Hello,

We mould construction-toy pieces and sell them as kits to schools and art colleges. They keep asking for something that makes a picture, so please design us a two-wheeled drawing robot, built from a kit of moulded pieces. It wanders over a sheet of paper with a marker and turns back at the edge. We plan 40,000 kits a year.

The paper lies on a flat floor inside a fence of boards 60 mm high. The robot must notice the fence with either end, and at the front it must tell left from right. Nothing but the marker may drag over the paper. It should draw at 0.4 m/s or faster, fit a tray of 380 by 300 mm, and weigh under 450 g without its controller.

Everything has to fit LEGO System studs and LEGO Technic holes and cross axles: an 8 mm grid, plates 3.2 mm high and bricks 9.6 mm high. Our controller presses on top. It measures 64 by 96 mm and weighs 2.6 N with its cells. It gives 9 V and 0.5 A on each of three outputs, and has three inputs with 10 kilohm pull-ups to 5 V. Its plugs are two studs square. The marker is an ordinary one, 16 mm thick, 120 mm long and 15 g, and students must be able to change it without tools.

Students build the robot by hand and take it apart again, so there can be no glue. Only the electrical units may arrive assembled, because we have few people at the bench. Our moulds may have side slides, but nothing that unscrews.

This is a mid-priced kit. Each new mould has to earn its place, so pieces that serve in several spots are welcome.

Regards

**Design reasoning**

**What the paper and the fence ask for**

With the controller the robot weighs about 0.38 × 9.81 + 2.6 = 6.3 N. Allowing 5% rolling resistance and 0.4 N of marker drag, it needs 0.7 N of push. The worst cases are a start at full motor torque, which rocks the robot on to its marker, and a run into the fence, where grip limits the push to about 6 N.

Three inputs have to cover both ends. The front gets one each for left and right, and the tail gets the third.

**Choices that set the layout**

| Question | Chosen | Rejected, and why |
|---|---|---|
| Third support | the marker's nib, 129 mm behind the wheel axis | a caster: it rolls through wet ink, and the marker then needs its own spring |
| Wheel diameter | 81.6 mm | under 75.6 mm the motor cases touch the paper |
| Motor to wheel | 3:1 | 5:1 gives 0.32 m/s, too slow |
| Motor position | 24 mm behind the wheel axis, through an idler gear | directly under the axis: takes 0.83 N × 24 / 129 = 0.15 N off the nib |
| Switch at rest | lightly closed | open: it misses every push that lifts the feeler off it |
| Nose boom | keyed 3° nose-up | level: whiskers start 13 mm high, less than the estimated sag of 17 mm |

**A frame on the 8 mm grid**

Two 14-stud holed bricks, 56 mm apart, are the lower beams. Two plates separate them from the 10-stud upper beams. One brick and two plates make 9.6 + 6.4 = 16 mm, exactly two hole pitches, so upright 1x6 bricks can pin or key the layers together.

The deck is two 1x8 bricks over a 32 by 64 mm area. The controller sits crosswise, with 4.5 mm to each tyre and just under 3 mm to the marker's top. Its weight acts 24 mm behind the wheels and alone puts 2.6 × 24 / 129 = 0.48 N on the nib.

**Wheel drive**

- **Motor:** a bought flat core motor runs at 4100 rpm. Inside the case, (35/11) × (42/12) = 11.1:1 brings this to 368 rpm.
- **Outside gears:** an 8-tooth pinion turns a 24-tooth idler, which turns a 24-tooth wheel gear. At module 1 the centre distances are 16 and 24 mm, so both fall on the grid.
- **Speed:** 123 rpm × 256 mm = 0.52 m/s unloaded.
- **Torque:** each wheel needs 0.7 N × 40.8 mm / 2 = 14 mN m. The drive gives an estimated 40 mN m working and 150 mN m stalled. At 14 mN m the speed is about 0.48 m/s.
- **Current:** a stalled motor takes 0.35 A from a 0.5 A output, and a resettable thermistor in the motor trips in a stall.
- **Wheel axle:** it runs in three bricks between 16 and 40 mm from the middle, and the wheel sits at 60 mm. The robot's weight bends the axle by 2.9 N × 20 mm = 58 N mm, or 8 MPa in the cross section. At a stall, the tyre's grip and the gear mesh can roughly double this, and the torque adds about 17 MPa of shear. Together that is √(16² + 3 × 17²) = 34 MPa, under acetal's yield of about 65 MPa. What the cross's inner corners take in repeated stalls has to be worked out before release.
- **Bearings:** the axle turns directly in the ABS holes at 0.03 m/s and about 0.3 MPa, so no ball bearings are needed.

Each side has one acetal spur gear and one nylon crown gear, so the two large gears never run on their own material. The nylon pinion does run on nylon on the far side, which wears faster when dry, so the two large gears there must change places, as they lie on the near side.

**Feelers that read both ways**

Each feeler is a lever on an upright pin, with a whisker and a prong pinned to it. A silicone band holds its striker on the switch plunger, 20 mm to the side of the pivot, with an estimated 1.2 N. The switch is then lightly closed. A push on a nose prong opens it, while a push on a nose whisker, or a square push on a tail whisker, presses it hard. The controller takes a change either way as a bump.

Lifting the striker takes (1.2 + 0.3) N × 20 mm = 30 N mm, including pivot friction. At a nose prong, with a 34 mm arm, that is 0.9 N without friction at the wall. Both prongs and the rolling robot take 2 × 0.9 + 0.7 = 2.5 N. That is more than the 2 N of the working torque, but the drive can push with 2 × 150 / 40.8 = 7 N, or as far as the tyres grip.

The pad on the switch face stops the feeler one way, and a peg in the switch base stops it the other. Total swing is 5.8°.

**Holding the marker**

The barrel lies between two posts against a cross axle, with a rest in front that sets its lean at 32°. The lean moves the nib back and so lightens it. Two bands strap it in, and it changes without tools.

A full-torque start adds 2 × 150 / 129 = 2.3 N at the nib. On a lightly resting nib that makes 2.6 N, and the marker must resist about 2.6 × (27 + 0.45 × 62) = 140 N mm. With the controller the nib rests with up to an estimated 0.8 N, which makes 3.1 N and 170 N mm. The bands hold an estimated 210 N mm. The controller's inertia adds to the load, so its share has to be worked out from the controller's height, and the hold is to be tested. If the bands fall short, forward starts must be slowed too.

**Pieces and processes**

At 40,000 kits, a mould pays best where its piece repeats: the 1x6 brick serves ten times in each robot. The 2x8 and 2x10 plates, the 9-stud axle and the thin link serve only once.

| Pieces | Material | Process, and what it asks of the shape |
|---|---|---|
| Bricks, plates, beams, strikers, tip rollers, rims, cases | ABS | injection moulding; 0.6° draft, thin walls, slides for cross-holes |
| Axles, pins, spur gears, plungers, the motors' cluster gears and gear plates | acetal | injection moulding; gates kept off running faces |
| Bushes, connectors, crown gears, pinions, the motors' output gears | PA6 | injection moulding; fills the bushes' thin walls |
| Tyres | natural rubber | pressed round a loose core ring, then stretched off it |
| Switch domes | silicone | pressed on to a carbon pill |
| Contact strips | phosphor bronze | stamped and bent; the leg is the spring |
| Contact studs | brass C260 | cold headed and knurled |
| Thermistor boards | FR4 | soldered |

Bought parts are the core motors, plugs with leads, lead ties, marker, bands, screws, dowels, contact pins and carbon pills.

A stud is 0.08 mm tight in its socket, so the moulds must hold 0.02 mm there.

**Leads**

Each motor and switch has its own twin lead. The tail switches' plugs stack on one input. Motor leads are 170 mm long, and their free plugs park under the lower beams. Leads run in loose loops without clips, so they can snag, or sag on to the paper where they pass under the frame. Every loop must be held to the frame, clear of the wheels and the paper, by a reusable tie, a bought part that opens by hand. The ties' places have to be worked out with every plug on the controller, since the leads run differently there than with their plugs parked or free.

**Building and taking apart**

1. Motors and switches arrive assembled.
2. The lower beams go on the motors, then the two plate layers.
3. The upper frame is built aside and pressed on, followed by the deck and rear uprights.
4. Gears, wheel axles and wheels slide on from the sides.
5. The tail and the marker's trestle follow, then the tail feelers, which snap on from below and get their bands.
6. The nose boom and its feelers go on in the same way. The marker goes in last and sets the tail's height.

Pins have sloped barbs and pull out again.

**Check against the brief**

The model below still lacks the lead ties, the nose prongs' tip rollers and the exchange of the far side's two large gears; it can't be released until it has all three.

| Target | Verdict |
|---|---|
| Tray 380 × 300 mm | met: 343 × 272 mm at the widest feeler positions |
| Under 450 g without controller | met by estimate: frame 100, motors 85, wheels 60, feelers 50, leads 40, switches 30, marker 15 = 380 g |
| 0.4 m/s | met by estimate: 0.48 m/s |
| 60 mm fence | met: the nose touches it below 36 mm, the tail below 28 mm |
| Notice the fence at both ends | missed in part: see below |
| Tell left from right in front | met for a fence met at an angle: one input each; a nearly square hit can trip both |
| Nothing but the marker drags on the paper | to be tested: motors clear it by 3.0 mm and tail prongs by 3.3 mm, less their own sag, which is still to be estimated; nose whiskers keep about 2 mm after sag and creep, without the tip rollers' weight; missed where a loose lead sags on to it |
| Stud, hole and axle standard | met on the grid and heights; the studs' grip in the controller is to be tested |
| Controller fit and supply | met: 0.35 A at most on an output |
| Marker change without tools | met: the bands come off by hand and the marker slides out upward; a controller over 28 mm high is lifted off first |
| Hand-built, no glue | met; pull-apart forces to be tested |
| Bench labour, moulds without unscrewing | met: only motors and switches are assembled, and no piece has a moulded thread |
| Mid-priced, each new mould earns its place | not costed, so neither is shown; moulds, parts and bench time must be priced first |

The main weakness is a wall met dead square. A nose prong, with levers of 34 and 58 mm, then turns only if friction is below about 0.58, and both together only below 0.39, where they take 2 × 30 / (34 − 0.39 × 58) + 0.7 = 6 N, all the grip there is; a bare tail whisker would turn only below 36 / 102 = 0.35. Each tail whisker therefore has a free-turning roller at its tip, 9.6 mm across, which rolls along the boards where the bare tip would rub. It costs a new mould. On its 4.75 mm pin a friction of 0.3 counts as 0.3 × 4.75 / 9.6 = 0.15. Pressing the switch hard takes an estimated 1 N × 20 mm = 20 N mm, so a whisker needs 20 / (36 − 0.15 × 102) = 1 N. Both whiskers and the rolling robot take 2 × 1 + 0.7 = 2.7 N, within the 6 N of grip. The program backs for a set time, and stops sooner if the tail notices a wall.

Each nose prong needs a roller too, but this one is too big there. One prong's full swing leaves about 0.5 mm to the other, and two such rollers would take 1.8 mm. Their weight also adds to the nose's sag. The nose roller's size and height, and the sag with it, have to be worked out.

A full-torque start in reverse can also lift the nib and dip the nose. The program therefore lets the motors stop, starts back at a quarter of full voltage and raises it over half a second. Such a start takes 2 × 150 / 4 / 129 = 0.6 N off the nib, which rests with up to an estimated 0.8 N; whether it stays down is to be tested. The marker has no lift, so every move draws. Turning on the spot sweeps a radius of 243 mm at the tail.

design.py (build123d, millimetres) builds the pieces and their assembly, and ends with product, the parts list, where each made piece names the folder of its shop programs. Its other words: bodies: what moves as one, the first standing still; joins: how the copies of a body hold; joints: a tree, each at 0 in the pose drawn; stops: copies that meet at the end of a range; couples: gears, screws, belts and cables; followers: pushed along until they touch; rolls: how it runs on the floor; springs: their two ends; cables: drawn only; order: each copy with the way it comes from, and how far; show: about six seconds of the product at work; along: threaded on before the wire is fixed; carries: the load of its use; yearly: how many are made in a year; spec: the ratings, loads, sizes and flows of such a product; drives: what moves each axis; tools: tool points with their payload. Part 1 of 2:

FILE: design.py
"""A two-wheeled drawing robot built from a moulded construction kit.

x runs from nose to tail, y along the wheel axles. The far side is +y, the near side -y.
"""
import math
from collections import defaultdict

from build123d import *


# The kit's standard: LEGO System studs, LEGO Technic holes and cross axles
PITCH, PLATE, BRICK, PLAY = 8, 3.2, 9.6, 0.1
UNIT = PITCH - 2 * PLAY
STUD_D, STUD_H, STUD_BORE, STUD_LEAD = 4.88, 1.7, 3.0, 0.2
GRIP, POCKET_H = 4.8, 2.0  # a stud is 0.08 tight between walls, tubes and posts; the kit's moulds must hold 0.02 there
WALL, THIN_WALL = (UNIT - GRIP) / 2, 1.2
TUBE_D, TUBE_BORE, POST_D = PITCH * math.sqrt(2) - GRIP, 4.6, PITCH - GRIP
HOLE_D, HOLE_Z, SEAT_D, SEAT_H = 4.95, 5.8, 6.2, 0.8
AXLE_D, AXLE_RIB, AXLE_LEAD = 4.75, 1.86, 0.4
# An axle runs in a round hole. A cross hole is 0.02 tight on it, and only over a short land, so that a thumb slides it on with under 40 N
CROSS_D, CROSS_RIB, CROSS_LAND, CROSS_EASE, CROSS_FLARE = AXLE_D - 0.02, AXLE_RIB - 0.02, 2.0, (0.3, 0.03), 0.09
DRAFT, LAND = 0.6, 2.0  # a hole along the pull is parallel only this far each side of the parting
SLOPE = math.tan(math.radians(DRAFT))

# Smooth beams, bushes, connectors and pins
BEAM_W, BEAM_RING = UNIT, 7.7
BEAM_RECESS, BEAM_SLIT, HUB_D = (2.4, 5.4, 1.6), 1.0, 7.0
BEND = math.degrees(math.atan2(4, 3))
FLANGE_D, FLANGE_H, WAIST_D, SLIT_W = 7.4, 1.1, 6.2, 1.0
WAIST_FLATS, WAIST_SLIT = 5.0, (2.0, 5.4)
SOCKET_REACH, SOCKET_FLOOR, JOINER_WEB = 1.5 * PITCH, 3.1, 1.0
PIN_TIGHT, PIN_FREE, PIN_BORE = HOLE_D + 0.02, HOLE_D - 0.2, 3.1
COLLAR_D, PIN_SLIT, PIN_STUD_H = 5.9, 6.7, 1.8
GATE_FLAT = 2.6  # from a pin's axis to the flat on its collar, which keeps the gate's vestige clear of the seat
BARB, BARB_RAMP, BARB_CREST, PIN_TIP_D = 0.15, 45, 0.05, 4.7  # a barb stands so far over the hole; its back slopes, so that 5 to 10 N pull it out
SHALLOW_SOCKET = 2.4

# Gears of module 1: teeth, tip radius, root radius, tooth thickness
GEAR_24, GEAR_8 = (24, 12.8, 10.75, 1.42), (8, 5.0, 3.0, 1.45)
GEAR_FACE, GEAR_WEB, GEAR_RECESS, GEAR_BOSS_D = 4.0, 1.6, 9.8, 6.6
CROWN_BACK, CROWN_CREST, CROWN_VALLEY, CROWN_RECESS = -3.0, 1.8, -0.2, 9.4

# Wheel 81.6 x 15
TYRE_R, TYRE_W, TYRE_WALL, TREAD = 40.8, 15, 2.3, 1.5
KNOBS, KNOB_ANGLE, SHOULDER_ANGLE, KNOB_W = 24, 9.5, 8, 4.2
RIM_R, RIM_W, RIM_WALL, RIDGE_H = 30, 13.6, 1.4, 1.0
BEAD_R = RIM_R - 0.5  # the stretched beads carry the drive's torque
SPOKES, SPOKE_W, SPOKE_H, HUB_DISC_R = 6, 2.0, 5.6, 12

# Geared 9 V motor, four studs square; z is its axis, y is up
MOTOR_W, MOTOR_TOP, MOTOR_BOTTOM, MOTOR_CORNER = 4 * PITCH - 2 * PLAY, 10.2, -21.8, 3
MOTOR_SPLIT = -MOTOR_W / 2
MOTOR_SCREWS = [(x, y) for x in (-12.5, 12.5) for y in (6.8, -18.4)]
SCREW_D, SCREW_L, SCREW_HEAD_D, SCREW_HEAD_H = 2.2, 16, 4.2, 1.83
SCREW_CLEAR, SCREW_PILOT, SCREW_RECESS, SCREW_SEAT, SCREW_BOSS_D, SPIGOT_D = 2.5, 1.7, 4.5, -4.6, 6.4, 4.0
CORE_AT, CORE_D, CORE_L, CORE_BOSS_D, CORE_SHAFT_D, CORE_SHAFT_L = (-2.4, -8.4), 24, 12, 6.2, 2, 6.8
CORE_FACE, CORE_TAG_X, CORE_TAG_D, ARMATURE_D = -13.9, 4.5, 0.9, 15
CORE_KEY_R, CORE_KEY_D, CORE_KEY_L = 8, 1.5, 1.0
GEAR_PLATE_FACE = CORE_FACE + THIN_WALL
FINE, CORE_TEETH, CLUSTER_TEETH, OUTPUT_TEETH = 0.4, 11, (35, 12), 42
CLUSTER_AT = (CORE_AT[0] + FINE * (CORE_TEETH + CLUSTER_TEETH[0]) / 2, CORE_AT[1])
TRAIN_BACK, TRAIN_FRONT, CLUSTER_FACE, OUTPUT_FACE, CORE_PINION_L = -11.4, -3.2, 2.6, 3.2, 5
OUTPUT_ROOM_D, CLUSTER_BORE = FINE * OUTPUT_TEETH + 1.7, 2.15
DOWEL_D, DOWEL_L, JOURNAL_D, RUN, TIGHT, SHAFT_FLAT = 2, 12, 2.8, 0.2, 0.02, 0.75
BOARD_SIZE, BOARD_T, BOARD_Z, BOARD_DROP = (13, 20), 1.0, -27, 6.5
BOARD_CORNER, BOARD_TAG_HOLE = 1, CORE_TAG_D + 0.2
TERMINAL_Z = PLAY - 3 * PITCH
CONTACT_PIN_D, CONTACT_PIN_X, CONTACT_PIN_Y, CONTACT_PRESS = 2, 2, 5.2, 0.25
BOARD_PINS = (CORE_AT[0], CONTACT_PIN_Y - CORE_AT[1] - BOARD_DROP)

# LEGO 9 V terminal, 2 x 2 studs: two diagonal studs are metal, and meet the rails in a plug's walls whichever way it is turned
STRIP_T, STRIP_W, STRIP_TAB, STRIP_LEG, STRIP_GAP, STRIP_BEND = 0.2, 5.2, 5.6, 6.2, 0.8, 0.6
SHANK_D, SHANK_L, SHANK_HOLE = 2, 1.15, 2.05
POLES = (0, 180)

# Touch switch, two by three studs; x runs from its cross hole to its plunger
SWITCH_FRONT, SWITCH_ROOF, SWITCH_FLOOR, TERMINAL_X = 2.5 * PITCH - PLAY, BRICK - THIN_WALL, 1.8, 1.5 * PITCH
SWITCH_BACKING = (TERMINAL_X - STRIP_T / 2 - WALL, TERMINAL_X - STRIP_T / 2)
BUTTON_Z = (SWITCH_ROOF + SWITCH_FLOOR) / 2
BUTTON_W, BUTTON_H, BUTTON_R = 6.4, 4.6, 4
BUTTON_OUT, BUTTON_IN = 0.5, 1.8  # from where the band holds it, with the pill just on the strips
SNAPS_X, SNAP_W, SNAP_Z, SNAP_BARB = (2.55, 9.55, 16.55), 1.6, 1.0, 0.35
SNAP_ARM_L, SNAP_ARM_T, SNAP_PLAY = 5, 1.05, 0.12
STOP_HOLE_X, STOP_HOLE_D = 7, 5.6
DOME_D, DOME_BOSS_D, DOME_SOCKET, DOME_PRELOAD = 6.4, 2.8, 1.6, 0.1
DOME_GAP, DOME_SKIRT, PILL_D, PILL_T, PILL_CROWN = BUTTON_OUT + DOME_PRELOAD, 0.6, 2.5, 0.5, 0.1

# Striker; x runs from its two pins toward its wing
STRIKER_H, WING_L, WING_W, EAR_SPAN, EAR_T, LIP_T, LIP_H = 15.4, 11.2, 23, 29, 2, 3, 2.4
SEAM_W, SEAM_H, SEAM_X = 0.4, 0.15, 6.5
EAR_ROOT, EAR_SHOULDER, EAR_H = 8.5, 28.7, 32  # the ears hold the band level with its bush, so that it doesn't tip the feeler
TONGUE_W, TONGUE_H, PEG_D, PEG_TOP = 6, 5, 2.8, 9.5

# Marker, bands and leads
MARKER_D, MARKER_L, NIB_D, NIB_L, MARKER_SHOULDER = 16.2, 120, 3, 6, 15
BAND_D, BLUE_BAND_D, CORE_WIRE_D = 1.7, 1.5, 1.5
PLUG_H, PORT_Z, RAIL_L, RAIL_T = 2 * PLATE, 4.9, 12, 0.3

# Chassis
AXLE_Z = TYRE_R
LOWER_Z = AXLE_Z - HOLE_Z
UPPER_Z = LOWER_Z + BRICK + 2 * PLATE
BEAM_Y, GEAR_Y, WHEEL_Y, WHEEL_AXLE_END = 28, 44, 60, 74
DECK_X = 24
PINION_Z = AXLE_Z - (GEAR_24[0] + GEAR_8[0]) / 2
BOOM_Z, BOOM_RISE = AXLE_Z + PITCH, 3  # the boom is keyed nose-up, so that the whiskers clear the paper once it has sunk under its weight
NOSE_X, NOSE_Y, TAIL_X, TAIL_Y = -(8 * PITCH - 2 * PLAY + 2 * SOCKET_FLOOR), 40, 108, 84
TAIL_Z = AXLE_Z - BRICK
REAR_UPRIGHT_X, STRUT_X, PARK_X, TIE_AXLE_X = 48, 56, 80, 80

# Feelers; u runs from the pivot to the striker, v toward the middle of the robot
REST, STRIKER_U, SWITCH_V = 2.5, 4 * PITCH, 2.5 * PITCH
PRESS, BACK = REST, 3.3  # one way the pad comes flat on the switch, the other way the peg meets the rim of the hole in its base
PRONGS_MEET = 1.7  # when a wall pushes both nose prongs at once
ROLLER_D = 9.6  # stands 0.9 proud of a tail whisker's tip
PAD_L = STRIKER_U - SWITCH_FRONT
PAD_U = SWITCH_FRONT + (SOCKET_REACH - HOLE_Z + BUTTON_Z - BUTTON_H / 2) * SLOPE
BUTTON_TIP = (PAD_U - BUTTON_R + SWITCH_V * math.sin(math.radians(REST))) / math.cos(math.radians(REST)) + BUTTON_R
SWING = math.radians(REST + BACK)
PEG_ACROSS = SWITCH_V * (1 - math.cos(SWING)) + STOP_HOLE_X * math.sin(SWING)
PEG_U = STOP_HOLE_X * math.cos(SWING) - SWITCH_V * math.sin(SWING) + math.sqrt(((STOP_HOLE_D - PEG_D) / 2) ** 2 - PEG_ACROSS**2)

BASE = (Align.CENTER, Align.CENTER, Align.MIN)
X, Y, Z = Vector(1, 0, 0), Vector(0, 1, 0), Vector(0, 0, 1)


def heading(degrees):
    """A unit vector in the upright plane, so many degrees above +x."""
    return X * math.cos(math.radians(degrees)) + Z * math.sin(math.radians(degrees))


def polar(r, angle):
    return r * math.cos(angle), r * math.sin(angle)


# The marker's axle is the apex of a triangle: struts from the lower beams, posts from the tail axles
STRUT_HOLES = [(k * PITCH, 0) for k in range(6)] + [(5 * PITCH + 0.6 * k * PITCH, 0.8 * k * PITCH) for k in (1, 2)]
STRUT_SPAN, POST_SPAN = math.hypot(*STRUT_HOLES[-1]), 4 * PITCH
STRUT_FOOT, POST_FOOT = Vector(STRUT_X, 0, AXLE_Z), Vector(TAIL_X, 0, TAIL_Z)
FEET = POST_FOOT - STRUT_FOOT
CHORD = math.degrees(math.atan2(FEET.Z, FEET.X) + math.acos((STRUT_SPAN**2 + FEET.length**2 - POST_SPAN**2) / (2 * STRUT_SPAN * FEET.length)))
STRUT_RISE = CHORD - math.degrees(math.atan2(STRUT_HOLES[-1][1], STRUT_HOLES[-1][0]))
APEX = STRUT_FOOT + heading(CHORD) * STRUT_SPAN
POST_UP = (APEX - POST_FOOT).normalized()
POST_BACK = Y.cross(POST_UP)
# The barrel lies between that axle, behind it, and the edge of a rest on the tie axle, in front of it; the two give its lean
REST_TO_APEX = APEX - Vector(TIE_AXLE_X + SOCKET_REACH - PLAY, 0, AXLE_Z + FLANGE_D / 2 - 0.2)
MARKER_LEAN = math.degrees(math.atan2(REST_TO_APEX.Z, REST_TO_APEX.X) - math.acos((MARKER_D + AXLE_D / 2) / REST_TO_APEX.length))
MARKER_UP, MARKER_BACK = heading(90 + MARKER_LEAN), heading(MARKER_LEAN)
MARKER_SEAT = APEX - MARKER_BACK * ((MARKER_D + AXLE_D) / 2)
MARKER_TIP = MARKER_SEAT - MARKER_UP * ((MARKER_SEAT.Z - NIB_D / 2) / MARKER_UP.Z + NIB_D / 2)


# ---- Shared features

def cross(d=CROSS_D, rib=CROSS_RIB):
    with BuildSketch() as section:
        Rectangle(d + 1, rib)
        Rectangle(rib, d + 1)
        Circle(d / 2, mode=Mode.INTERSECT)
    return section.sketch


def span(x0, x1, width):
    with BuildSketch() as outline:
        with Locations(((x0 + x1) / 2, 0)):
            Rectangle(x1 - x0, width)
    return outline.sketch


def turned(points):
    """A body of revolution about z from (radius, z) corners."""
    with BuildPart() as body:
        with BuildSketch(Plane.XZ):
            Polygon(*points, align=None)
        revolve(axis=Axis.Z)
    return body.part


def boss(d, z0, z1):
    """A drafted boss that grows from z0 to z1."""
    return turned([(0, z0), (d / 2, z0), (d / 2 - abs(z1 - z0) * SLOPE, z1), (0, z1)])


def stud(hollow=False):
    r, bore = STUD_D / 2, STUD_BORE / 2 * hollow
    return turned([(bore, 0), (r, 0), (r, STUD_H - STUD_LEAD), (r - STUD_LEAD, STUD_H), (bore, STUD_H)])


def pin_hole(length=UNIT):
    """A Technic hole along z, with a seat for a collar or a barb at each end."""
    r, seat, end = HOLE_D / 2, SEAT_D / 2, length / 2
    half = [(r, end - SEAT_H), (seat, end - SEAT_H), (seat, end), (0, end)]
    return turned([(a, -b) for a, b in half[::-1]] + half)


def flared_cross(*levels):
    """A cross along z through (z, how much wider than its land it is there)."""
    with BuildPart() as room:
        for z, more in levels:
            with BuildSketch(Plane.XY.offset(z)):
                add(cross(CROSS_D + more, CROSS_RIB + more))
        loft(ruled=True)
    return room.part


def cross_mouth(z, way):
    """The lead-in of a cross hole that opens toward way at z."""
    r = CROSS_D / 2
    return turned([(0, z - way * 0.6), (r - 1.1, z - way * 0.6), (r - 0.5, z), (0, z)])


def cross_hole(length):
    """A cross hole along z: it grips in its middle and widens toward both faces."""
    end = length / 2
    half = [(CROSS_LAND / 2, 0), (CROSS_LAND / 2 + CROSS_EASE[0], CROSS_EASE[1]), (end, CROSS_FLARE)]
    with BuildPart() as hole:
        add(flared_cross(*[(-z, more) for z, more in half[::-1]], *half))
        add([cross_mouth(way * end, way) for way in (1, -1)])
    return hole.part


def cross_socket(depth):
    """A blind cross hole from its floor at z = 0 up: it grips at its floor and widens toward its mouth."""
    eased, more = CROSS_LAND + CROSS_EASE[0], CROSS_EASE[1]
    with BuildPart() as socket:
        add(flared_cross((0, 0), (CROSS_LAND, 0), (eased, more), (depth, more + 2 * (depth - eased) * SLOPE)))
        add(cross_mouth(depth, 1))
    return socket.part


def shaft(z0, z1, lead=(AXLE_LEAD, AXLE_LEAD)):
    """A length of cross axle along z with chamfered ends."""
    r = AXLE_D / 2
    low = [(r - lead[0], z0), (r + 0.1, z0 + lead[0] + 0.1)] if lead[0] else [(r + 0.1, z0)]
    high = [(r + 0.1, z1 - lead[1] - 0.1), (r - lead[1], z1)] if lead[1] else [(r + 0.1, z1)]
    with BuildPart() as bar:
        extrude(Plane.XY.offset(z0) * cross(AXLE_D, AXLE_RIB), amount=z1 - z0)
        add(turned([(0, z0), *low, *high, (0, z1)]), mode=Mode.INTERSECT)
    return bar.part


def teeth(count, tip, root, thick, module=1.0):
    """The outline of an involute gear, 20 degrees, with a tooth on +x."""
    pitch, pressure = module * count / 2, math.radians(20)
    base = pitch * math.cos(pressure)
    foot = max(base, root)

    def half(r):
        roll = math.acos(min(base / r, 1))
        return thick / (2 * pitch) + math.tan(pressure) - pressure - math.tan(roll) + roll

    step, radii, edges = 2 * math.pi / count, (foot, (foot + tip) / 2, tip), []
    for middle in (k * step for k in range(count)):
        for side in (-1, 1):
            edges.append(Edge.make_three_point_arc(*(polar(r, middle + side * half(r)) for r in radii)))
            if foot > root:
                edges.append(Edge.make_line(polar(root, middle + side * half(foot)), polar(foot, middle + side * half(foot))))
        edges.append(Edge.make_line(polar(tip, middle - half(tip)), polar(tip, middle + half(tip))))
        edges.append(Edge.make_line(polar(root, middle + half(foot)), polar(root, middle + step - half(foot))))
    with BuildSketch() as outline:
        make_face(edges)
    return outline.sketch


def fine_teeth(count, addendum=1.1):
    """One gear of each pair has long teeth, so that they stay in mesh when the load takes up the journals' play."""
    pitch = FINE * count / 2
    return teeth(count, pitch + addendum * FINE, pitch - 1.25 * FINE, 1.44 * FINE, FINE)


def brick_body(length, width):
    """A block one brick high: its ends are drafted, its long sides come off the slides."""
    end = length / 2
    with BuildPart() as body:
        with BuildSketch(Plane.XZ):
            Polygon((-end, 0), (end, 0), (end - BRICK * SLOPE, BRICK), (BRICK * SLOPE - end, BRICK), align=None)
        extrude(amount=width / 2, both=True)
    return body.part


# ---- Bricks and plates

def core_out(left, right):
    """The room above one stud's grip; each side is a tube's shoulder (True) or an end wall."""
    roof, knee, half = BRICK - THIN_WALL, 4.4, GRIP / 2
    lean = (roof - POCKET_H) * SLOPE
    sides = [[(half, POCKET_H), (0.65, knee), (0.6, roof)] if tube else [(half, POCKET_H), (half - lean, roof)] for tube in (left, right)]
    with BuildPart() as room:
        with BuildSketch(Plane.XZ):
            Polygon(*[(-x, z) for x, z in sides[0][::-1]], *sides[1], align=None)
        extrude(amount=half, both=True)
        with BuildSketch(Plane.YZ):
            Polygon((-half, POCKET_H), (half, POCKET_H), (half - lean, roof), (lean - half, roof), align=None)
        extrude(amount=PITCH, both=True, mode=Mode.INTERSECT)
    return room.part


def holed_brick(studs):
    length = studs * PITCH - 2 * PLAY
    end = (studs - 1) * PITCH / 2
    with BuildPart() as brick:
        add(brick_body(length, UNIT))
        with BuildSketch():
            Rectangle(length - 2 * WALL, GRIP)
            with GridLocations(PITCH, 0, studs - 1, 1):
                Circle(POST_D / 2, mode=Mode.SUBTRACT)
        extrude(amount=POCKET_H, mode=Mode.SUBTRACT)
        with GridLocations(PITCH, 0, studs - 2, 1):
            add(core_out(True, True), mode=Mode.SUBTRACT)
        add([Pos(-end) * core_out(False, True), Pos(end) * core_out(True, False)], mode=Mode.SUBTRACT)
        with Locations(Plane.XZ.shift_origin((0, 0, HOLE_Z))), GridLocations(PITCH, 0, studs - 1, 1):
            add(pin_hole(), mode=Mode.SUBTRACT)
        with Locations((0, 0, BRICK)), GridLocations(PITCH, 0, studs, 1):
            add(stud(hollow=True))
    return brick.part


def make_brick_1x14():
    return holed_brick(14)


def make_brick_1x10():
    return holed_brick(10)


def make_brick_1x8():
    return holed_brick(8)


def make_brick_1x6():
    return holed_brick(6)


def make_brick_1x4():
    return holed_brick(4)


def make_two_hole_brick():
    # Ties beam and crossbar from below and carries a tail axle; its holes lie over its sockets, which stay shallow
    with BuildPart() as brick:
        add(brick_body(2 * (PITCH - PLAY), UNIT))
        with GridLocations(PITCH, 0, 2, 1):
            Cylinder(GRIP / 2, SHALLOW_SOCKET, align=BASE, mode=Mode.SUBTRACT)
        with Locations((0, 0, BRICK)), GridLocations(PITCH, 0, 2, 1):
            add(stud(hollow=True))
        with Locations(Plane.XZ.shift_origin((0, 0, HOLE_Z))), GridLocations(PITCH, 0, 2, 1):
            add(pin_hole(), mode=Mode.SUBTRACT)
    return brick.part


def make_pivot_brick():
    """A 1x2 brick that is keyed on the nose axle. A socket under its outer stud takes a feeler's axle pin, as a connector does at the tail."""
    end, drop = PITCH - PLAY, SOCKET_REACH - HOLE_Z
    with BuildPart() as brick:
        with BuildSketch():
            Rectangle(2 * end, UNIT)
        extrude(amount=BRICK, taper=DRAFT)
        with Locations((0, 0, BRICK)), GridLocations(PITCH, 0, 2, 1):
            add(stud(hollow=True))
            add(turned([(0, -STUD_LEAD), (STUD_BORE / 2, 0), (0, 0)]), mode=Mode.SUBTRACT)  # a dished floor
        with Locations(Plane.YZ.shift_origin((0, 0, HOLE_Z))):
            add(cross_hole(2 * end), mode=Mode.SUBTRACT)
        with Locations((-PITCH / 2, 0)):
            Box(GRIP, GRIP, POCKET_H, align=BASE, mode=Mode.SUBTRACT)
        # The socket
        with Locations((PITCH / 2, 0)):
            add(boss(FLANGE_D, 0, -drop))
        with Locations(Location((PITCH / 2, 0, UNIT + PLAY - drop), (180, 0, 0))):
            add(cross_socket(UNIT + PLAY), mode=Mode.SUBTRACT)
    return brick.part


def plate(along, across, height=PLATE):
    length, width = along * PITCH - 2 * PLAY, across * PITCH - 2 * PLAY
    with BuildPart() as body:
        with BuildSketch():
            Rectangle(length, width)
        extrude(amount=height, taper=DRAFT)
        with BuildSketch():
            Rectangle(length - 2 * WALL, width - 2 * WALL)
            with GridLocations(PITCH, 0, along - 1, 1):
                Circle((TUBE_D if across > 1 else POST_D) / 2, mode=Mode.SUBTRACT)
                if across > 1:
                    Circle(TUBE_BORE / 2)
        extrude(amount=POCKET_H, mode=Mode.SUBTRACT)
        with Locations((0, 0, height)), GridLocations(PITCH, PITCH, along, across):
            add(stud())
    return body.part


def make_plate_1x2():
    return plate(2, 1)


def make_plate_1x4():
    return plate(4, 1)


def make_plate_1x6():
    return plate(6, 1)


def make_plate_2x2():
    return plate(2, 2)


def make_plate_2x4():
    return plate(4, 2)


def make_plate_2x8():
    return plate(8, 2)


def make_plate_2x10():
    return plate(10, 2)


def make_corner_plate():
    def ell(width):
        h = width / 2
        return (-h, -h), (PITCH + h, -h), (PITCH + h, h), (h, h), (h, PITCH + h), (-h, PITCH + h)

    with BuildPart() as body:
        with BuildSketch():
            Polygon(*ell(UNIT), align=None)
        extrude(amount=PLATE, taper=DRAFT)
        with BuildSketch():
            Polygon(*ell(GRIP), align=None)
            with Locations((PITCH / 2, 0), (0, PITCH / 2)):
                Circle(POST_D / 2, mode=Mode.SUBTRACT)
        extrude(amount=POCKET_H, mode=Mode.SUBTRACT)
        with Locations((0, 0, PLATE), (PITCH, 0, PLATE), (0, PITCH, PLATE)):
            add(stud())
    return body.part


# ---- Smooth beams

def beam_recess(depth):
    """The waisted pocket between two holes, from z = 0 down."""
    with BuildPart() as pocket:
        with BuildSketch():
            Rectangle(*BEAM_RECESS[:2])
        extrude(amount=-depth, taper=2 * DRAFT)
        with Locations((0, 0, -depth)), GridLocations(PITCH, 0, 2, 1):
            Cone(BEAM_RING / 2 + 2 * depth * SLOPE, BEAM_RING / 2, depth, align=BASE, mode=Mode.SUBTRACT)
    return pocket.part


def smooth_beam(holes, corners, cross_ends=True, slot=(), thick=UNIT, cross_turn=0):
    """A studless beam in the xy plane through its corners, recessed on both faces between its holes."""
    holes, corners, slot = ([Vector(p) for p in points] for points in (holes, corners, slot))
    pairs = [(a, b) for a, b in zip(holes, holes[1:]) if [a, b] != slot]
    ends = [(holes[0], holes[1]), (holes[-1], holes[-2])] if cross_ends else []
    round_holes = [p for p in (holes[1:-1] if cross_ends else holes) if p not in slot]
    top, bore, seat = thick / 2, HOLE_D / 2, SEAT_D / 2
    land = min(LAND, top - SEAT_H - 0.4)

    def along(a, b, share=0.5):
        return Location(a + (b - a) * share, math.degrees(math.atan2((b - a).Y, (b - a).X)))

    with BuildPart() as beam:
        with BuildSketch():
            for a, b in zip(corners, corners[1:]):
                with Locations(along(a, b)):
                    SlotCenterToCenter((b - a).length, BEAM_W)
        extrude(amount=top, taper=DRAFT)
        with Locations(*(Pos(Z=top) * along(a, b) for a, b in pairs)):
            add(beam_recess(min(BEAM_RECESS[2], top / 2)), mode=Mode.SUBTRACT)
        with Locations(*round_holes):
            add(turned([(0, 0), (bore, 0), (bore, land), (bore + 0.03, top - SEAT_H), (seat - 0.02, top - SEAT_H), (seat, top),
                        (0, top)]), mode=Mode.SUBTRACT)
        for d, depth in ((HOLE_D + 0.1, top), (SEAT_D, SEAT_H)) if slot else ():
            with BuildSketch(Plane.XY.offset(top)), Locations(along(*slot)):
                SlotCenterToCenter((slot[1] - slot[0]).length, d)
            extrude(amount=-depth, taper=DRAFT, mode=Mode.SUBTRACT)
        for end, inner in ends:
            with BuildSketch(Plane.XY.offset(top)), Locations(along(end, inner, 0.38)):
                Rectangle(1.8, BEAM_SLIT)
            extrude(amount=-SEAT_H, taper=2 * DRAFT, mode=Mode.SUBTRACT)
        mirror(about=Plane.XY)
        if ends:
            with Locations(*(along(end, inner, 0) for end, inner in ends)):
                add(cross_hole(thick), rotation=(0, 0, cross_turn), mode=Mode.SUBTRACT)
    return beam.part


def make_double_bent_beam():
    inset = PITCH / math.sqrt(2)
    slot = ((6 * PITCH + inset, inset), (8 * PITCH - inset, 2 * PITCH - inset))
    holes = [(k * PITCH, 0) for k in range(7)] + list(slot) + [(8 * PITCH, k * PITCH) for k in (2, 3, 4)]
    return smooth_beam(holes, [holes[0], holes[6], holes[9], holes[11]], slot=slot)


def make_prong():
    holes = STRUT_HOLES + [(5 * PITCH + 0.6 * 3 * PITCH, 0.8 * 3 * PITCH)]
    return smooth_beam(holes, [holes[0], holes[5], holes[-1]])


def make_strut():
    return smooth_beam(STRUT_HOLES, [STRUT_HOLES[0], STRUT_HOLES[5], STRUT_HOLES[-1]])


def make_stay():
    holes = [(k * PITCH, 0) for k in range(5)]
    return smooth_beam(holes, [holes[0], holes[-1]], cross_ends=False)


def thin_link(cross_turn=0):
    holes = [(k * PITCH, 0) for k in (-1, 0, 1)]
    return smooth_beam(holes, [holes[0], holes[-1]], thick=PITCH / 2 - 2 * PLAY, cross_turn=cross_turn)


def make_thin_link():
    return thin_link()


def make_boom_link():
    # Its cross holes are turned by the boom's rise
    return thin_link(BOOM_RISE)


def make_striker():
    """A pad that meets the plunger, two pin holes, two ears for the band, a wing with a raised lip, and a tongue with the back stop's peg."""
    half, roof, top = PITCH - PLAY, STRIKER_H - THIN_WALL, STRIKER_H + LIP_H
    side = [(-PAD_L, half), (0, half), (0, WING_W / 2), (WING_L, WING_W / 2)]
    ring, boss_top, peg = BEAM_W / 2, 2 * (PITCH - PLAY), PEG_U - STRIKER_U
    catch, bore, seat = boss_top - SEAT_H, HOLE_D / 2, SEAT_D / 2
    with BuildPart() as striker:
        with BuildSketch():
            Polygon(*[(x, -y) for x, y in side], *side[::-1], align=None)
        extrude(amount=top, taper=DRAFT)
        with BuildSketch(Plane.XZ):
            with BuildLine():
                edge = WING_L - 0.5
                Polyline((edge - 1.2, top - 0.2), (edge - LIP_T, top - 0.2), (edge - LIP_T - 0.3, STRIKER_H), (-PAD_L - 1, STRIKER_H),
                         (-PAD_L - 1, top + 1), (WING_L + 1, top + 1), (WING_L + 1, STRIKER_H), (WING_L, STRIKER_H))
                RadiusArc((WING_L, STRIKER_H), (edge - 1.2, top - 0.2), -2.6)
            make_face()
        extrude(amount=EAR_SPAN, both=True, mode=Mode.SUBTRACT)
        # Fine seams run over its top, through the holes and across the wing
        with BuildSketch(Plane.XY.offset(STRIKER_H)):
            with GridLocations(0, PITCH, 1, 2):
                add(span(0.5 - PAD_L, WING_L - LIP_T - 1, SEAM_W))
            with Locations((SEAM_X, 0)):
                Rectangle(SEAM_W, WING_W - 1)
        extrude(amount=SEAM_H)
        # Each ear has a shoulder for the band, and a horn that it pulls against
        for reach, height in ((EAR_SPAN / 2, EAR_SHOULDER), (WING_W / 2 + 0.5, EAR_H)):
            with BuildSketch(), Locations(*((EAR_T / 2 - 0.3, way * (EAR_ROOT + reach) / 2) for way in (1, -1))):
                Rectangle(EAR_T, reach - EAR_ROOT)
            extrude(amount=height, taper=DRAFT)
        # The tongue reaches under the switch, where its peg stands in the hole of the base
        with BuildSketch(), Locations(((peg - PAD_L) / 2, 0)):
            SlotCenterToCenter(-PAD_L - peg, TONGUE_W)
        extrude(amount=TONGUE_H, taper=DRAFT)
        with Locations((peg, 0)):
            add(boss(PEG_D + 0.04, TONGUE_H, PEG_TOP))
        # Cored from below
        with BuildSketch():
            add(span(WALL - PAD_L, -ring, 2 * (half - WALL)))
            add(span(WALL, WING_L - WALL, WING_W - 2 * WALL))
            Rectangle(2 * ring, 2 * half, mode=Mode.SUBTRACT)
        extrude(amount=roof, taper=DRAFT, mode=Mode.SUBTRACT)
        with BuildSketch(), Locations(((peg - PAD_L - WALL) / 2, 0)):
            SlotCenterToCenter(-PAD_L - WALL - peg, TONGUE_W - 2 * WALL)
        extrude(amount=TONGUE_H - WALL, taper=DRAFT, mode=Mode.SUBTRACT)
        with GridLocations(0, PITCH, 1, 2):
            with Locations((0, 0, STRIKER_H)):
                Cylinder(ring, boss_top - STRIKER_H, align=BASE)
            add(turned([(0, 0), (seat, 0), (seat - 0.02, SEAT_H), (bore + (catch - LAND - SEAT_H) * SLOPE, SEAT_H), (bore, catch - LAND),
                        (bore, catch), (seat - 0.02, catch), (seat, boss_top), (0, boss_top)]), mode=Mode.SUBTRACT)
    return striker.part


def make_tip_roller():
    """Turns freely on an axle pin at a tail whisker's tip; it is bored like a smooth beam."""
    r, bore, seat, end = ROLLER_D / 2, HOLE_D / 2, SEAT_D / 2, UNIT / 2
    catch = end - SEAT_H
    half = [(r, 0), (r - end * SLOPE, end), (seat, end), (seat - 0.02, catch), (bore + 0.03, catch), (bore, LAND)]
    return turned([*half, *[(a, -b) for a, b in half[:0:-1]]])


# ---- Axles, bushes, connectors and pins, each along z

def axle(studs):
    return shaft(PLAY - studs * PITCH / 2, studs * PITCH / 2 - PLAY)


def make_axle_2():
    return axle(2)


def make_axle_3():
    return axle(3)


def make_axle_6():
    # It lies between two plates, so its gated end is set back for the vestige
    return shaft(PLAY + RUN - 3 * PITCH, 3 * PITCH - PLAY)


def make_axle_8():
    return axle(8)


def make_axle_9():
    return axle(9)


def make_axle_10():
    return axle(10)


def make_axle_12():
    return axle(12)


def make_stop_axle():
    # Its head runs in the seat of the lower beam's hole
    with BuildPart() as bar:
        Cylinder(COLLAR_D / 2, SEAT_H, align=BASE)
        add(shaft(SEAT_H, 3 * PITCH - PLAY, lead=(0, AXLE_LEAD)))
    return bar.part


def spool(length):
    r, waist, end = FLANGE_D / 2, WAIST_D / 2, length / 2
    half = [(waist, end - FLANGE_H - 0.3), (r, end - FLANGE_H), (r, end - 0.2), (r - 0.2, end), (0, end)]
    return turned([(a, -b) for a, b in half[::-1]] + half)


def make_bush():
    with BuildPart() as bush:
        add(spool(UNIT))
        add(cross_hole(UNIT), mode=Mode.SUBTRACT)
        # The waist is slit and flattened on two sides, where a gear's teeth can pass
        Box(FLANGE_D, *WAIST_SLIT, mode=Mode.SUBTRACT)
        with GridLocations(WAIST_FLATS + FLANGE_D, 0, 2, 1):
            Box(FLANGE_D, FLANGE_D, WAIST_SLIT[1], mode=Mode.SUBTRACT)
        # Four notches let the lower flange stand between four studs
        with Locations((0, 0, -UNIT / 2)), GridLocations(PITCH, PITCH, 2, 2):
            Cylinder(GRIP / 2, STUD_H, align=BASE, mode=Mode.SUBTRACT)
    return bush.part


def make_half_bush():
    with BuildPart() as bush:
        add(spool(PITCH / 2 - 2 * PLAY))
        add(cross_hole(PITCH / 2 - 2 * PLAY), mode=Mode.SUBTRACT)
    return bush.part


def make_connector():
    """An eye with a cross hole along y, and a socket for an axle's end along z."""
    r, waist, end = FLANGE_D / 2, WAIST_D / 2, SOCKET_REACH - PLAY
    with BuildPart() as connector:
        Cylinder(r, UNIT, rotation=(90, 0, 0))
        add(turned([(0, 0), (waist, 0), (waist, end - FLANGE_H - 0.3), (r, end - FLANGE_H), (r, end - 0.2), (r - 0.2, end), (0, end)]))
        with Locations(Plane.XZ):
            add(cross_hole(UNIT), mode=Mode.SUBTRACT)
        # The socket is slit, and so springy enough to grip over its whole length
        extrude(Plane.XY.offset(SOCKET_FLOOR) * cross(), amount=end - SOCKET_FLOOR, mode=Mode.SUBTRACT)
        add(cross_mouth(end, 1), mode=Mode.SUBTRACT)
        with Locations((0, 0, r + 0.7)):
            Box(FLANGE_D, SLIT_W, 6, align=BASE, mode=Mode.SUBTRACT)
    return connector.part


def make_axle_joiner():
    r, end = FLANGE_D / 2, PITCH - PLAY
    grooves = [corner for z in (-4, 0, 4) for corner in ((r, z - 0.3), (r - 0.15, z), (r, z + 0.3))]
    with BuildPart() as joiner:
        add(turned([(0, -end), (r - 0.2, -end), (r, 0.2 - end), *grooves, (r, end - 0.2), (r - 0.2, end), (0, end)]))
        with Locations((0, 0, JOINER_WEB / 2), Location((0, 0, -JOINER_WEB / 2), (180, 0, 0))):
            add(cross_socket(end - JOINER_WEB / 2), mode=Mode.SUBTRACT)
    return joiner.part


def prong_end(d, studs=1):
    """A pin's hollow, slit end with its half collar and its barb, from z = 0 up."""
    r, hole, end, run = d / 2, HOLE_D / 2, studs * PITCH - PLAY, 1 / math.tan(math.radians(BARB_RAMP))
    step = end - SEAT_H
    foot, crest = step + (r - hole) * run, step + BARB * run
    with BuildPart() as pin:
        add(turned([(PIN_BORE / 2, 0), (COLLAR_D / 2, 0), (COLLAR_D / 2, SEAT_H), (r, SEAT_H), (r, foot), (hole + BARB, crest),
                    (hole + BARB, crest + BARB_CREST), (PIN_TIP_D / 2, end), (PIN_BORE / 2, end)]))
        # The barb fades out toward the slit: with each prong bent in by its height, it has just the hole's outline
        with BuildSketch(Plane.XY.offset(SEAT_H)):
            Rectangle(PITCH, PITCH)
            with GridLocations(0, 2 * BARB, 1, 2):
                Circle(hole + 0.01, mode=Mode.SUBTRACT)
        extrude(amount=end, mode=Mode.SUBTRACT)
        with Locations((0, 0, end - PIN_SLIT)):
            Box(PITCH, SLIT_W, PIN_SLIT, align=BASE, mode=Mode.SUBTRACT)
    return pin.part


def gate_flat():
    with BuildPart() as room:
        with Locations((0, GATE_FLAT)):
            Box(PITCH, PITCH, 2 * SEAT_H, align=(Align.CENTER, Align.MIN, Align.CENTER))
    return room.part


def two_ended_pin(studs):
    with BuildPart() as pin:
        add(prong_end(PIN_TIGHT, studs))
        add(prong_end(PIN_TIGHT), rotation=(180, 0, 0))
        add(gate_flat(), mode=Mode.SUBTRACT)
    return pin.part


def make_friction_pin():
    return two_ended_pin(1)


def make_long_pin():
    return two_ended_pin(2)


def make_axle_pin():
    with BuildPart() as pin:
        add(prong_end(PIN_FREE), rotation=(180, 0, 0))
        Cylinder(COLLAR_D / 2, SEAT_H, align=(Align.CENTER, Align.CENTER, Align.MAX))
        add(shaft(0, PITCH - PLAY, lead=(0, AXLE_LEAD)))
        add(gate_flat(), mode=Mode.SUBTRACT)
    return pin.part


def make_stud_pin():
    # A pair of them, in the posts, are a vee behind the marker's barrel
    r = STUD_D / 2
    with BuildPart() as pin:
        add(prong_end(PIN_TIGHT), rotation=(180, 0, 0))
        add(turned([(PIN_BORE / 2, 0), (r, 0), (r, PIN_STUD_H - STUD_LEAD), (r - STUD_LEAD, PIN_STUD_H), (PIN_BORE / 2, PIN_STUD_H)]))
        add(gate_flat(), mode=Mode.SUBTRACT)
    return pin.part


# ---- Gears and wheels, each about z

def hub(height=UNIT, d=HUB_D):
    r, end = d / 2, height / 2
    return turned([(0, -end), (r - end * SLOPE, -end), (r, 0), (r - end * SLOPE, end), (0, end)])


def make_spur_gear():
    with BuildPart() as gear:
        extrude(teeth(*GEAR_24), amount=GEAR_FACE / 2, both=True)
        with Locations((0, 0, GEAR_WEB / 2), Location((0, 0, -GEAR_WEB / 2), (180, 0, 0))):
            Cylinder(GEAR_RECESS, GEAR_FACE, align=BASE, mode=Mode.SUBTRACT)
        add(hub(d=WAIST_D))
        with GridLocations(PITCH, PITCH, 2, 2):
            Cylinder(GEAR_BOSS_D / 2, UNIT - 2)
            Cylinder(HOLE_D / 2, UNIT, mode=Mode.SUBTRACT)
        add(cross_hole(UNIT), mode=Mode.SUBTRACT)
    return gear.part


def make_crown_gear():
    count, tip = GEAR_24[:2]
    disc = CROWN_BACK + GEAR_WEB
    with BuildPart() as gear:
        extrude(Plane.XY.offset(CROWN_BACK) * teeth(*GEAR_24), amount=CROWN_CREST - CROWN_BACK)
        add(turned([(0, CROWN_BACK), (tip - 1.6, CROWN_BACK), (tip + 0.1, CROWN_BACK + 1.1), (tip + 0.1, CROWN_CREST),
                    (CROWN_RECESS + 0.6, CROWN_CREST),
                    (CROWN_RECESS, disc), (0, disc)]), mode=Mode.INTERSECT)
        with BuildPart(mode=Mode.PRIVATE) as notch:
            with BuildSketch(Plane.YZ.offset(CROWN_RECESS - 1)):
                Polygon((-0.4, CROWN_VALLEY), (0.4, CROWN_VALLEY), (1.1, CROWN_CREST + 0.1), (-1.1, CROWN_CREST + 0.1), align=None)
            with BuildSketch(Plane.YZ.offset(tip + 0.5)):
                Polygon((-0.9, CROWN_VALLEY), (0.9, CROWN_VALLEY), (1.6, CROWN_CREST + 0.1), (-1.6, CROWN_CREST + 0.1), align=None)
            loft(ruled=True)
        with PolarLocations(0, count, start_angle=180 / count):
            add(notch.part, mode=Mode.SUBTRACT)
        add(hub())
        with PolarLocations(6.3, 4, start_angle=45):
            Cylinder(1.8, UNIT, mode=Mode.SUBTRACT)
        add(cross_hole(UNIT), mode=Mode.SUBTRACT)
    return gear.part


def make_pinion():
    # Lies under the driving gear
    with BuildPart() as gear:
        extrude(teeth(*GEAR_8), amount=UNIT / 2, both=True)
        add(cross_hole(UNIT), mode=Mode.SUBTRACT)
    return gear.part


def make_rim():
    edge, ridge, inner, bore = RIM_W / 2, RIM_W / 2 - TYRE_WALL, RIM_R - RIM_WALL, HOLE_D / 2
    half = [(RIM_R + RIDGE_H - 0.1, ridge), (RIM_R, ridge), (RIM_R, edge), (inner + 0.2, edge)]
    with BuildPart() as rim:
        add(turned([(RIM_R + RIDGE_H, 0), *half, (inner, 0), *[(r, -z) for r, z in half[::-1]]]))
        Cylinder(HUB_DISC_R, GEAR_WEB)
        add(hub())
        with PolarLocations((inner + 0.4 + PITCH + 3) / 2, SPOKES):
            Box(inner + 0.4 - PITCH - 3, SPOKE_W, SPOKE_H)
            Box(inner + 0.4 - PITCH - 3, 3 * SPOKE_W, GEAR_WEB)
        with PolarLocations(PITCH, SPOKES):
            add(hub(SPOKE_H))
            add(turned([(0, -edge), (bore + edge * SLOPE, -edge), (bore, 0), (bore + edge * SLOPE, edge), (0, edge)]), mode=Mode.SUBTRACT)
        add(cross_hole(UNIT), mode=Mode.SUBTRACT)
    return rim.part


def make_tyre():
    """A round carcass with four staggered rows of knobs."""
    crown, wall, shoulder = TYRE_R - TREAD, RIM_W / 2, TYRE_R - 5.5
    step = 360 / KNOBS

    def carcass(inset):
        with BuildSketch(Plane.XZ) as section:
            with BuildLine():
                side, top = wall - inset, crown - inset
                Polyline((shoulder, -side), (BEAD_R - inset, -side), (BEAD_R - inset, side), (shoulder, side))
                ThreePointArc((shoulder, side), (top, 0), (shoulder, -side))
            make_face()
        return section.sketch

    def knob(corners, angle):
        with BuildPart() as block:
            with BuildSketch(Plane.XZ.rotated((0, 0, -angle / 2))):
                Polygon(*corners, align=None)
            revolve(axis=Axis.Z, revolution_arc=angle)
        return block.part

    middle = [(crown - 1.8, 0), (TYRE_R, 0), (TYRE_R - 0.15, KNOB_W / 2), (TYRE_R - 0.8, KNOB_W), (crown - 1.8, KNOB_W)]
    outer = [(crown - 2, KNOB_W + 0.1), (crown, KNOB_W + 0.1), (crown - 1.3, TYRE_W / 2 - 0.6), (shoulder + 1.4, TYRE_W / 2),
             (shoulder - 0.4, TYRE_W / 2), (shoulder - 0.4, wall - 1)]
    with BuildPart() as tyre:
        revolve(carcass(0), axis=Axis.Z)
        rows = [(knob([(r, side * z) for r, z in corners], angle), start) for side, first in ((1, 0), (-1, step / 2))
                for corners, angle, start in ((middle, KNOB_ANGLE, first), (outer, SHOULDER_ANGLE, first + step / 2))]
        add([Rot(Z=start + k * step) * block for block, start in rows for k in range(KNOBS)], clean=False)
        # Hollow, with two beads that sit beside the rim's ridge
        revolve(carcass(TYRE_WALL), axis=Axis.Z, clean=False, mode=Mode.SUBTRACT)
    return tyre.part


# ---- Geared motor: z is the output axis, its front face is z = 0, its studs point to +y

def motor_section(inset=0.0, above=0.0):
    with BuildSketch() as section:
        with Locations((0, (MOTOR_TOP + above + MOTOR_BOTTOM) / 2)):
            Rectangle(MOTOR_W - 2 * inset, MOTOR_TOP + above - MOTOR_BOTTOM - 2 * inset)
        fillet(section.vertices().group_by(Axis.Y)[0], MOTOR_CORNER - inset)
    return section.sketch


def motor_cup(way):
    """One half of the case, open at the split, with a flat top for studs."""
    mouth = Plane.XY.offset(MOTOR_SPLIT)
    with BuildPart() as cup:
        extrude(mouth * motor_section(above=1), amount=MOTOR_W / 2, dir=(0, 0, way), taper=DRAFT)
        split(bisect_by=Plane.ZX.offset(MOTOR_TOP), keep=Keep.BOTTOM)
        extrude(mouth * motor_section(THIN_WALL), amount=MOTOR_W / 2 - THIN_WALL, dir=(0, 0, way), taper=DRAFT, mode=Mode.SUBTRACT)
    return cup.part


def top_studs(columns, rows):
    return [Location((x * PITCH, MOTOR_TOP, PLAY - z * PITCH), (-90, 0, 0)) for x in columns for z in rows]


def make_motor_front():
    with BuildPart() as shell:
        add(motor_cup(1))
        add(boss(OUTPUT_ROOM_D, MOTOR_SPLIT, TRAIN_FRONT + RUN), mode=Mode.SUBTRACT)
        with Locations(*MOTOR_SCREWS):
            add(boss(SCREW_BOSS_D, -THIN_WALL, GEAR_PLATE_FACE))
            add(boss(SCREW_CLEAR + 0.25, GEAR_PLATE_FACE, SCREW_SEAT), mode=Mode.SUBTRACT)
            add(boss(SCREW_RECESS, 0, SCREW_SEAT), mode=Mode.SUBTRACT)
        add(boss(BEAM_W, -THIN_WALL, TRAIN_FRONT + RUN))
        Cylinder(HOLE_D / 2, PITCH, mode=Mode.SUBTRACT)
        with Locations(CLUSTER_AT):
            add(boss(DOWEL_D + 2 * THIN_WALL, -THIN_WALL, TRAIN_FRONT + RUN))
            with Locations((0, 0, TRAIN_FRONT)):
                Cylinder(DOWEL_D / 2 + 0.05, -TRAIN_FRONT - THIN_WALL, align=BASE, mode=Mode.SUBTRACT)
        with Locations(*top_studs((-1.5, -0.5, 0.5, 1.5), (0.5, 1.5))):
            add(stud())
    return shell.part


def terminal_seat():
    """The recesses, slots and holes for two contact strips and their metal studs, about the middle of the terminal's top face."""
    middle, width, under = (STRIP_GAP + STRIP_W) / 2, STRIP_W + 0.1, (Align.MIN, Align.CENTER, Align.MAX)
    with BuildPart() as pole:
        with Locations((-STRIP_T / 2, middle)):
            Box(STRIP_TAB, width, STRIP_T, align=under)
            Box(STRIP_BEND + STRIP_T, width, STRIP_BEND + STRIP_T, align=under)
        with Locations((PITCH / 2, PITCH / 2, -WALL)):
            Cylinder((SHANK_D - TIGHT) / 2, WALL, align=BASE)
    with BuildPart() as seat:
        add([Rot(Z=turn) * pole.part for turn in POLES])
        with Locations((-STRIP_T / 2, middle), (-STRIP_T / 2, -middle)):
            Box(SLIT_W, width, WALL, align=under)
    return seat.part


def plain_studs(terminal):
    """The places of a terminal's two plastic studs."""
    return [terminal * Rot(Z=turn) * Pos(-PITCH / 2, PITCH / 2) for turn in POLES]


MOTOR_TERMINAL = Plane((0, MOTOR_TOP, TERMINAL_Z), x_dir=Z, z_dir=Y).location
SWITCH_TERMINAL = Pos(TERMINAL_X, 0, BRICK)


def make_motor_back():
    floor, can = THIN_WALL - MOTOR_W, CORE_FACE - CORE_L
    with BuildPart() as shell:
        add(motor_cup(-1))
        with Locations(*MOTOR_SCREWS):
            add(boss(SCREW_BOSS_D, floor, MOTOR_SPLIT))
        with Locations(CORE_AT):
            add(turned([(0, floor), (CORE_D / 2 + 0.02, floor), (CORE_D / 2 + 0.2, MOTOR_SPLIT), (0, MOTOR_SPLIT)]), mode=Mode.SUBTRACT)
            # Two posts hold the core motor against the gear plate
            with GridLocations(BOARD_SIZE[0] + 5, 0, 2, 1):
                add(boss(2.4, floor, can))
        with Locations(*MOTOR_SCREWS):
            add(boss(SPIGOT_D, MOTOR_SPLIT, CORE_FACE))
            add(boss(SCREW_PILOT + 0.1, CORE_FACE, SCREW_SEAT - SCREW_L - 1), mode=Mode.SUBTRACT)
            add(boss(SCREW_D, -MOTOR_W, SCREW_SEAT - SCREW_L - 1 - THIN_WALL), mode=Mode.SUBTRACT)
        # A post backs the board between its contact pins
        with Locations((0, CONTACT_PIN_Y + 1.6)):
            add(boss(2, floor, BOARD_Z - BOARD_T))
        with Locations(*plain_studs(MOTOR_TERMINAL)):
            add(stud())
        with Locations(MOTOR_TERMINAL):
            add(terminal_seat(), mode=Mode.SUBTRACT)
    return shell.part

def make_gear_plate():
    with BuildPart() as web:
        extrude(Plane.XY.offset(CORE_FACE) * motor_section(THIN_WALL + 0.15), amount=THIN_WALL)
        with Locations((0, 0), CLUSTER_AT):
            add(boss(JOURNAL_D + 2, GEAR_PLATE_FACE, TRAIN_BACK - RUN))
        with BuildSketch(Plane.XY.offset(CORE_FACE)):
            with Locations(*MOTOR_SCREWS):
                Circle(SCREW_CLEAR / 2)
            Circle((JOURNAL_D + RUN) / 2)
            with Locations(CORE_AT):
                Circle(CORE_BOSS_D / 2 - 0.04)
            with Locations(CLUSTER_AT):
                Circle((DOWEL_D - TIGHT) / 2)
        extrude(amount=PITCH, mode=Mode.SUBTRACT)
        # Two pegs in the core motor's mounting holes take its torque
        with Locations(CORE_AT), PolarLocations(CORE_KEY_R, 2, start_angle=135):
            add(boss(CORE_KEY_D, CORE_FACE, CORE_FACE - CORE_KEY_L))
    return web.part


def make_core_pinion():
    with BuildPart() as gear:
        extrude(fine_teeth(CORE_TEETH), amount=CORE_PINION_L)
        with BuildSketch():
            Circle((CORE_SHAFT_D - TIGHT) / 2)
            split(bisect_by=Plane.YZ.offset(SHAFT_FLAT), keep=Keep.BOTTOM)
        extrude(amount=CORE_PINION_L, mode=Mode.SUBTRACT)
    return gear.part


def make_cluster_gear():
    with BuildPart() as gear:
        extrude(fine_teeth(CLUSTER_TEETH[0], 0.9), amount=CLUSTER_FACE)
        extrude(Plane.XY.offset(CLUSTER_FACE) * fine_teeth(CLUSTER_TEETH[1], 0.9), amount=TRAIN_FRONT - TRAIN_BACK - CLUSTER_FACE)
        Cylinder(CLUSTER_BORE / 2, TRAIN_FRONT - TRAIN_BACK, align=BASE, mode=Mode.SUBTRACT)
    return gear.part


def make_output_gear():
    back = TRAIN_FRONT - OUTPUT_FACE
    with BuildPart() as gear:
        extrude(Plane.XY.offset(back) * fine_teeth(OUTPUT_TEETH), amount=OUTPUT_FACE)
        add(turned([(0, CORE_FACE + 0.3), (JOURNAL_D / 2 - 0.3, CORE_FACE + 0.3), (JOURNAL_D / 2, CORE_FACE + 0.6),
                    (JOURNAL_D / 2, TRAIN_BACK), (1.85, TRAIN_BACK), (1.95, back), (0, back)]))
        # A round journal fills the front shell's bearing; the cross axle begins outside
        with Locations((0, 0, TRAIN_FRONT)):
            Cylinder(AXLE_D / 2, -TRAIN_FRONT, align=BASE)
        add(shaft(0, PITCH, lead=(0, AXLE_LEAD)))
    return gear.part


def make_core_motor():
    """Front face on z = 0, solder tags behind."""
    bore, room = CORE_SHAFT_D / 2 + 0.03, ARMATURE_D / 2 + 0.4
    with BuildPart() as can:
        add(turned([(0, -CORE_L - 0.8), (3, -CORE_L - 0.8), (3, -CORE_L), (CORE_D / 2, -CORE_L), (CORE_D / 2, -0.6),
                    (CORE_D / 2 - 0.6, 0), (CORE_BOSS_D / 2, 0),
                    (CORE_BOSS_D / 2, 1.4), (bore, 1.4), (bore, -1.5), (room, -1.5), (room, 2.5 - CORE_L), (bore, 2.5 - CORE_L),
                    (bore, 0.5 - CORE_L), (0, 0.5 - CORE_L)]))
        with Locations((0, 0, -CORE_L - 3)), GridLocations(2 * CORE_TAG_X, 0, 2, 1):
            Cylinder(CORE_TAG_D / 2, 3, align=BASE)
        with PolarLocations(CORE_KEY_R, 2, start_angle=135):
            Cylinder((CORE_KEY_D + RUN) / 2, 2 * (CORE_KEY_L + RUN), mode=Mode.SUBTRACT)
    return can.part


def make_core_rotor():
    r, iron = CORE_SHAFT_D / 2, ARMATURE_D / 2
    with BuildPart() as rotor:
        add(turned([(0, 0.6 - CORE_L), (r, 0.6 - CORE_L), (r, 2.8 - CORE_L), (iron, 2.8 - CORE_L), (iron, -1.8), (r, -1.8),
                    (r, CORE_SHAFT_L - 0.2), (r - 0.2, CORE_SHAFT_L), (0, CORE_SHAFT_L)]))
        with Locations((SHAFT_FLAT + r, 0, CORE_SHAFT_L - CORE_PINION_L)):
            Box(CORE_SHAFT_D, CORE_SHAFT_D, CORE_PINION_L, align=BASE, mode=Mode.SUBTRACT)
    return rotor.part


def make_thermistor_board():
    with BuildPart() as board:
        with BuildSketch():
            RectangleRounded(*BOARD_SIZE, BOARD_CORNER)
            with Locations((0, -BOARD_DROP)), GridLocations(2 * CORE_TAG_X, 0, 2, 1):
                Circle(BOARD_TAG_HOLE / 2, mode=Mode.SUBTRACT)
            with Locations(BOARD_PINS), GridLocations(2 * CONTACT_PIN_X, 0, 2, 1):
                Circle(BOARD_TAG_HOLE / 2, mode=Mode.SUBTRACT)
        extrude(amount=BOARD_T)
    return board.part


def make_contact_pin():
    """Soldered into the board at z = 0. A contact strip's leg wipes down over its round head and stays bent aside, with about 2.5 N."""
    r, tail, top = CONTACT_PIN_D / 2, CORE_TAG_D / 2, TERMINAL_Z - STRIP_T / 2 + CONTACT_PRESS - BOARD_Z
    with BuildPart() as pin:
        with BuildSketch(Plane.XZ):
            with BuildLine():
                Polyline((0, top), (0, -BOARD_T - 0.8), (tail, -BOARD_T - 0.8), (tail, 0), (r, 0), (r, top - r))
                RadiusArc((r, top - r), (0, top), -r)
            make_face()
        revolve(axis=Axis.Z)
    return pin.part


def make_dowel():
    r = DOWEL_D / 2
    return turned([(0, 0), (r - 0.2, 0), (r, 0.2), (r, DOWEL_L - 0.2), (r - 0.2, DOWEL_L), (0, DOWEL_L)])


def make_screw():
    r, head = SCREW_D / 2, SCREW_HEAD_D / 2
    with BuildPart() as screw:
        add(turned([(0, -SCREW_L), (0.2, -SCREW_L), (r, 1.76 - SCREW_L), (r, 0), (head, 0), (head, 1.06), (1.4, SCREW_HEAD_H), (0, SCREW_HEAD_H)]))
        extrude(Plane.XY.offset(SCREW_HEAD_H) * cross(2.2, 0.5), amount=-1, mode=Mode.SUBTRACT)
    return screw.part


# ---- Touch switch

SWITCH_BACK, SWITCH_ROOM_W = PLAY - PITCH / 2, 2 * (PITCH - PLAY - THIN_WALL)
SWITCH_ROOM_FRONT = SWITCH_FRONT - THIN_WALL
PLUNGER_BACK = SWITCH_ROOM_FRONT - THIN_WALL - 0.05 - BUTTON_OUT
DOME_SEAT = SWITCH_BACKING[1] + STRIP_T


def make_switch_housing():
    stop, neck = PLUNGER_BACK - BUTTON_IN, STRIP_GAP + 2 * STRIP_W + 0.4
    with BuildPart() as housing:
        with Locations((PITCH, 0)):
            add(brick_body(SWITCH_FRONT - SWITCH_BACK, 2 * (PITCH - PLAY)))
        extrude(span(SWITCH_BACK + THIN_WALL, SWITCH_ROOM_FRONT, SWITCH_ROOM_W), amount=SWITCH_FLOOR, mode=Mode.SUBTRACT)
        with BuildSketch(Plane.XY.offset(SWITCH_FLOOR)):
            add(span(HOLE_D / 2 + THIN_WALL, SWITCH_BACKING[0], SWITCH_ROOM_W))
            add(span(SWITCH_BACKING[1] - 0.07, stop, neck))
            add(span(stop - 0.03, SWITCH_ROOM_FRONT, SWITCH_ROOM_W))
        extrude(amount=SWITCH_ROOF - SWITCH_FLOOR, taper=DRAFT, mode=Mode.SUBTRACT)
        extrude(span(SWITCH_ROOM_FRONT - 1, SWITCH_FRONT + 1, BUTTON_W + 0.4), amount=BUTTON_Z + BUTTON_H / 2 + PLAY, taper=DRAFT, mode=Mode.SUBTRACT)
        with Locations(Plane.XZ.shift_origin((0, 0, HOLE_Z))):
            add(cross_hole(2 * (PITCH - PLAY)), mode=Mode.SUBTRACT)
        with Locations(*((x, side * (SWITCH_ROOM_W + THIN_WALL) / 2, SNAP_Z) for x in SNAPS_X for side in (1, -1))):
            Box(SNAP_W + 0.4, THIN_WALL, SWITCH_FLOOR - SNAP_Z, align=BASE, mode=Mode.SUBTRACT)
        with Locations((0, PITCH / 2, BRICK), (0, -PITCH / 2, BRICK), *plain_studs(SWITCH_TERMINAL)):
            add(stud())
        with Locations(SWITCH_TERMINAL):
            add(terminal_seat(), mode=Mode.SUBTRACT)
    return housing.part
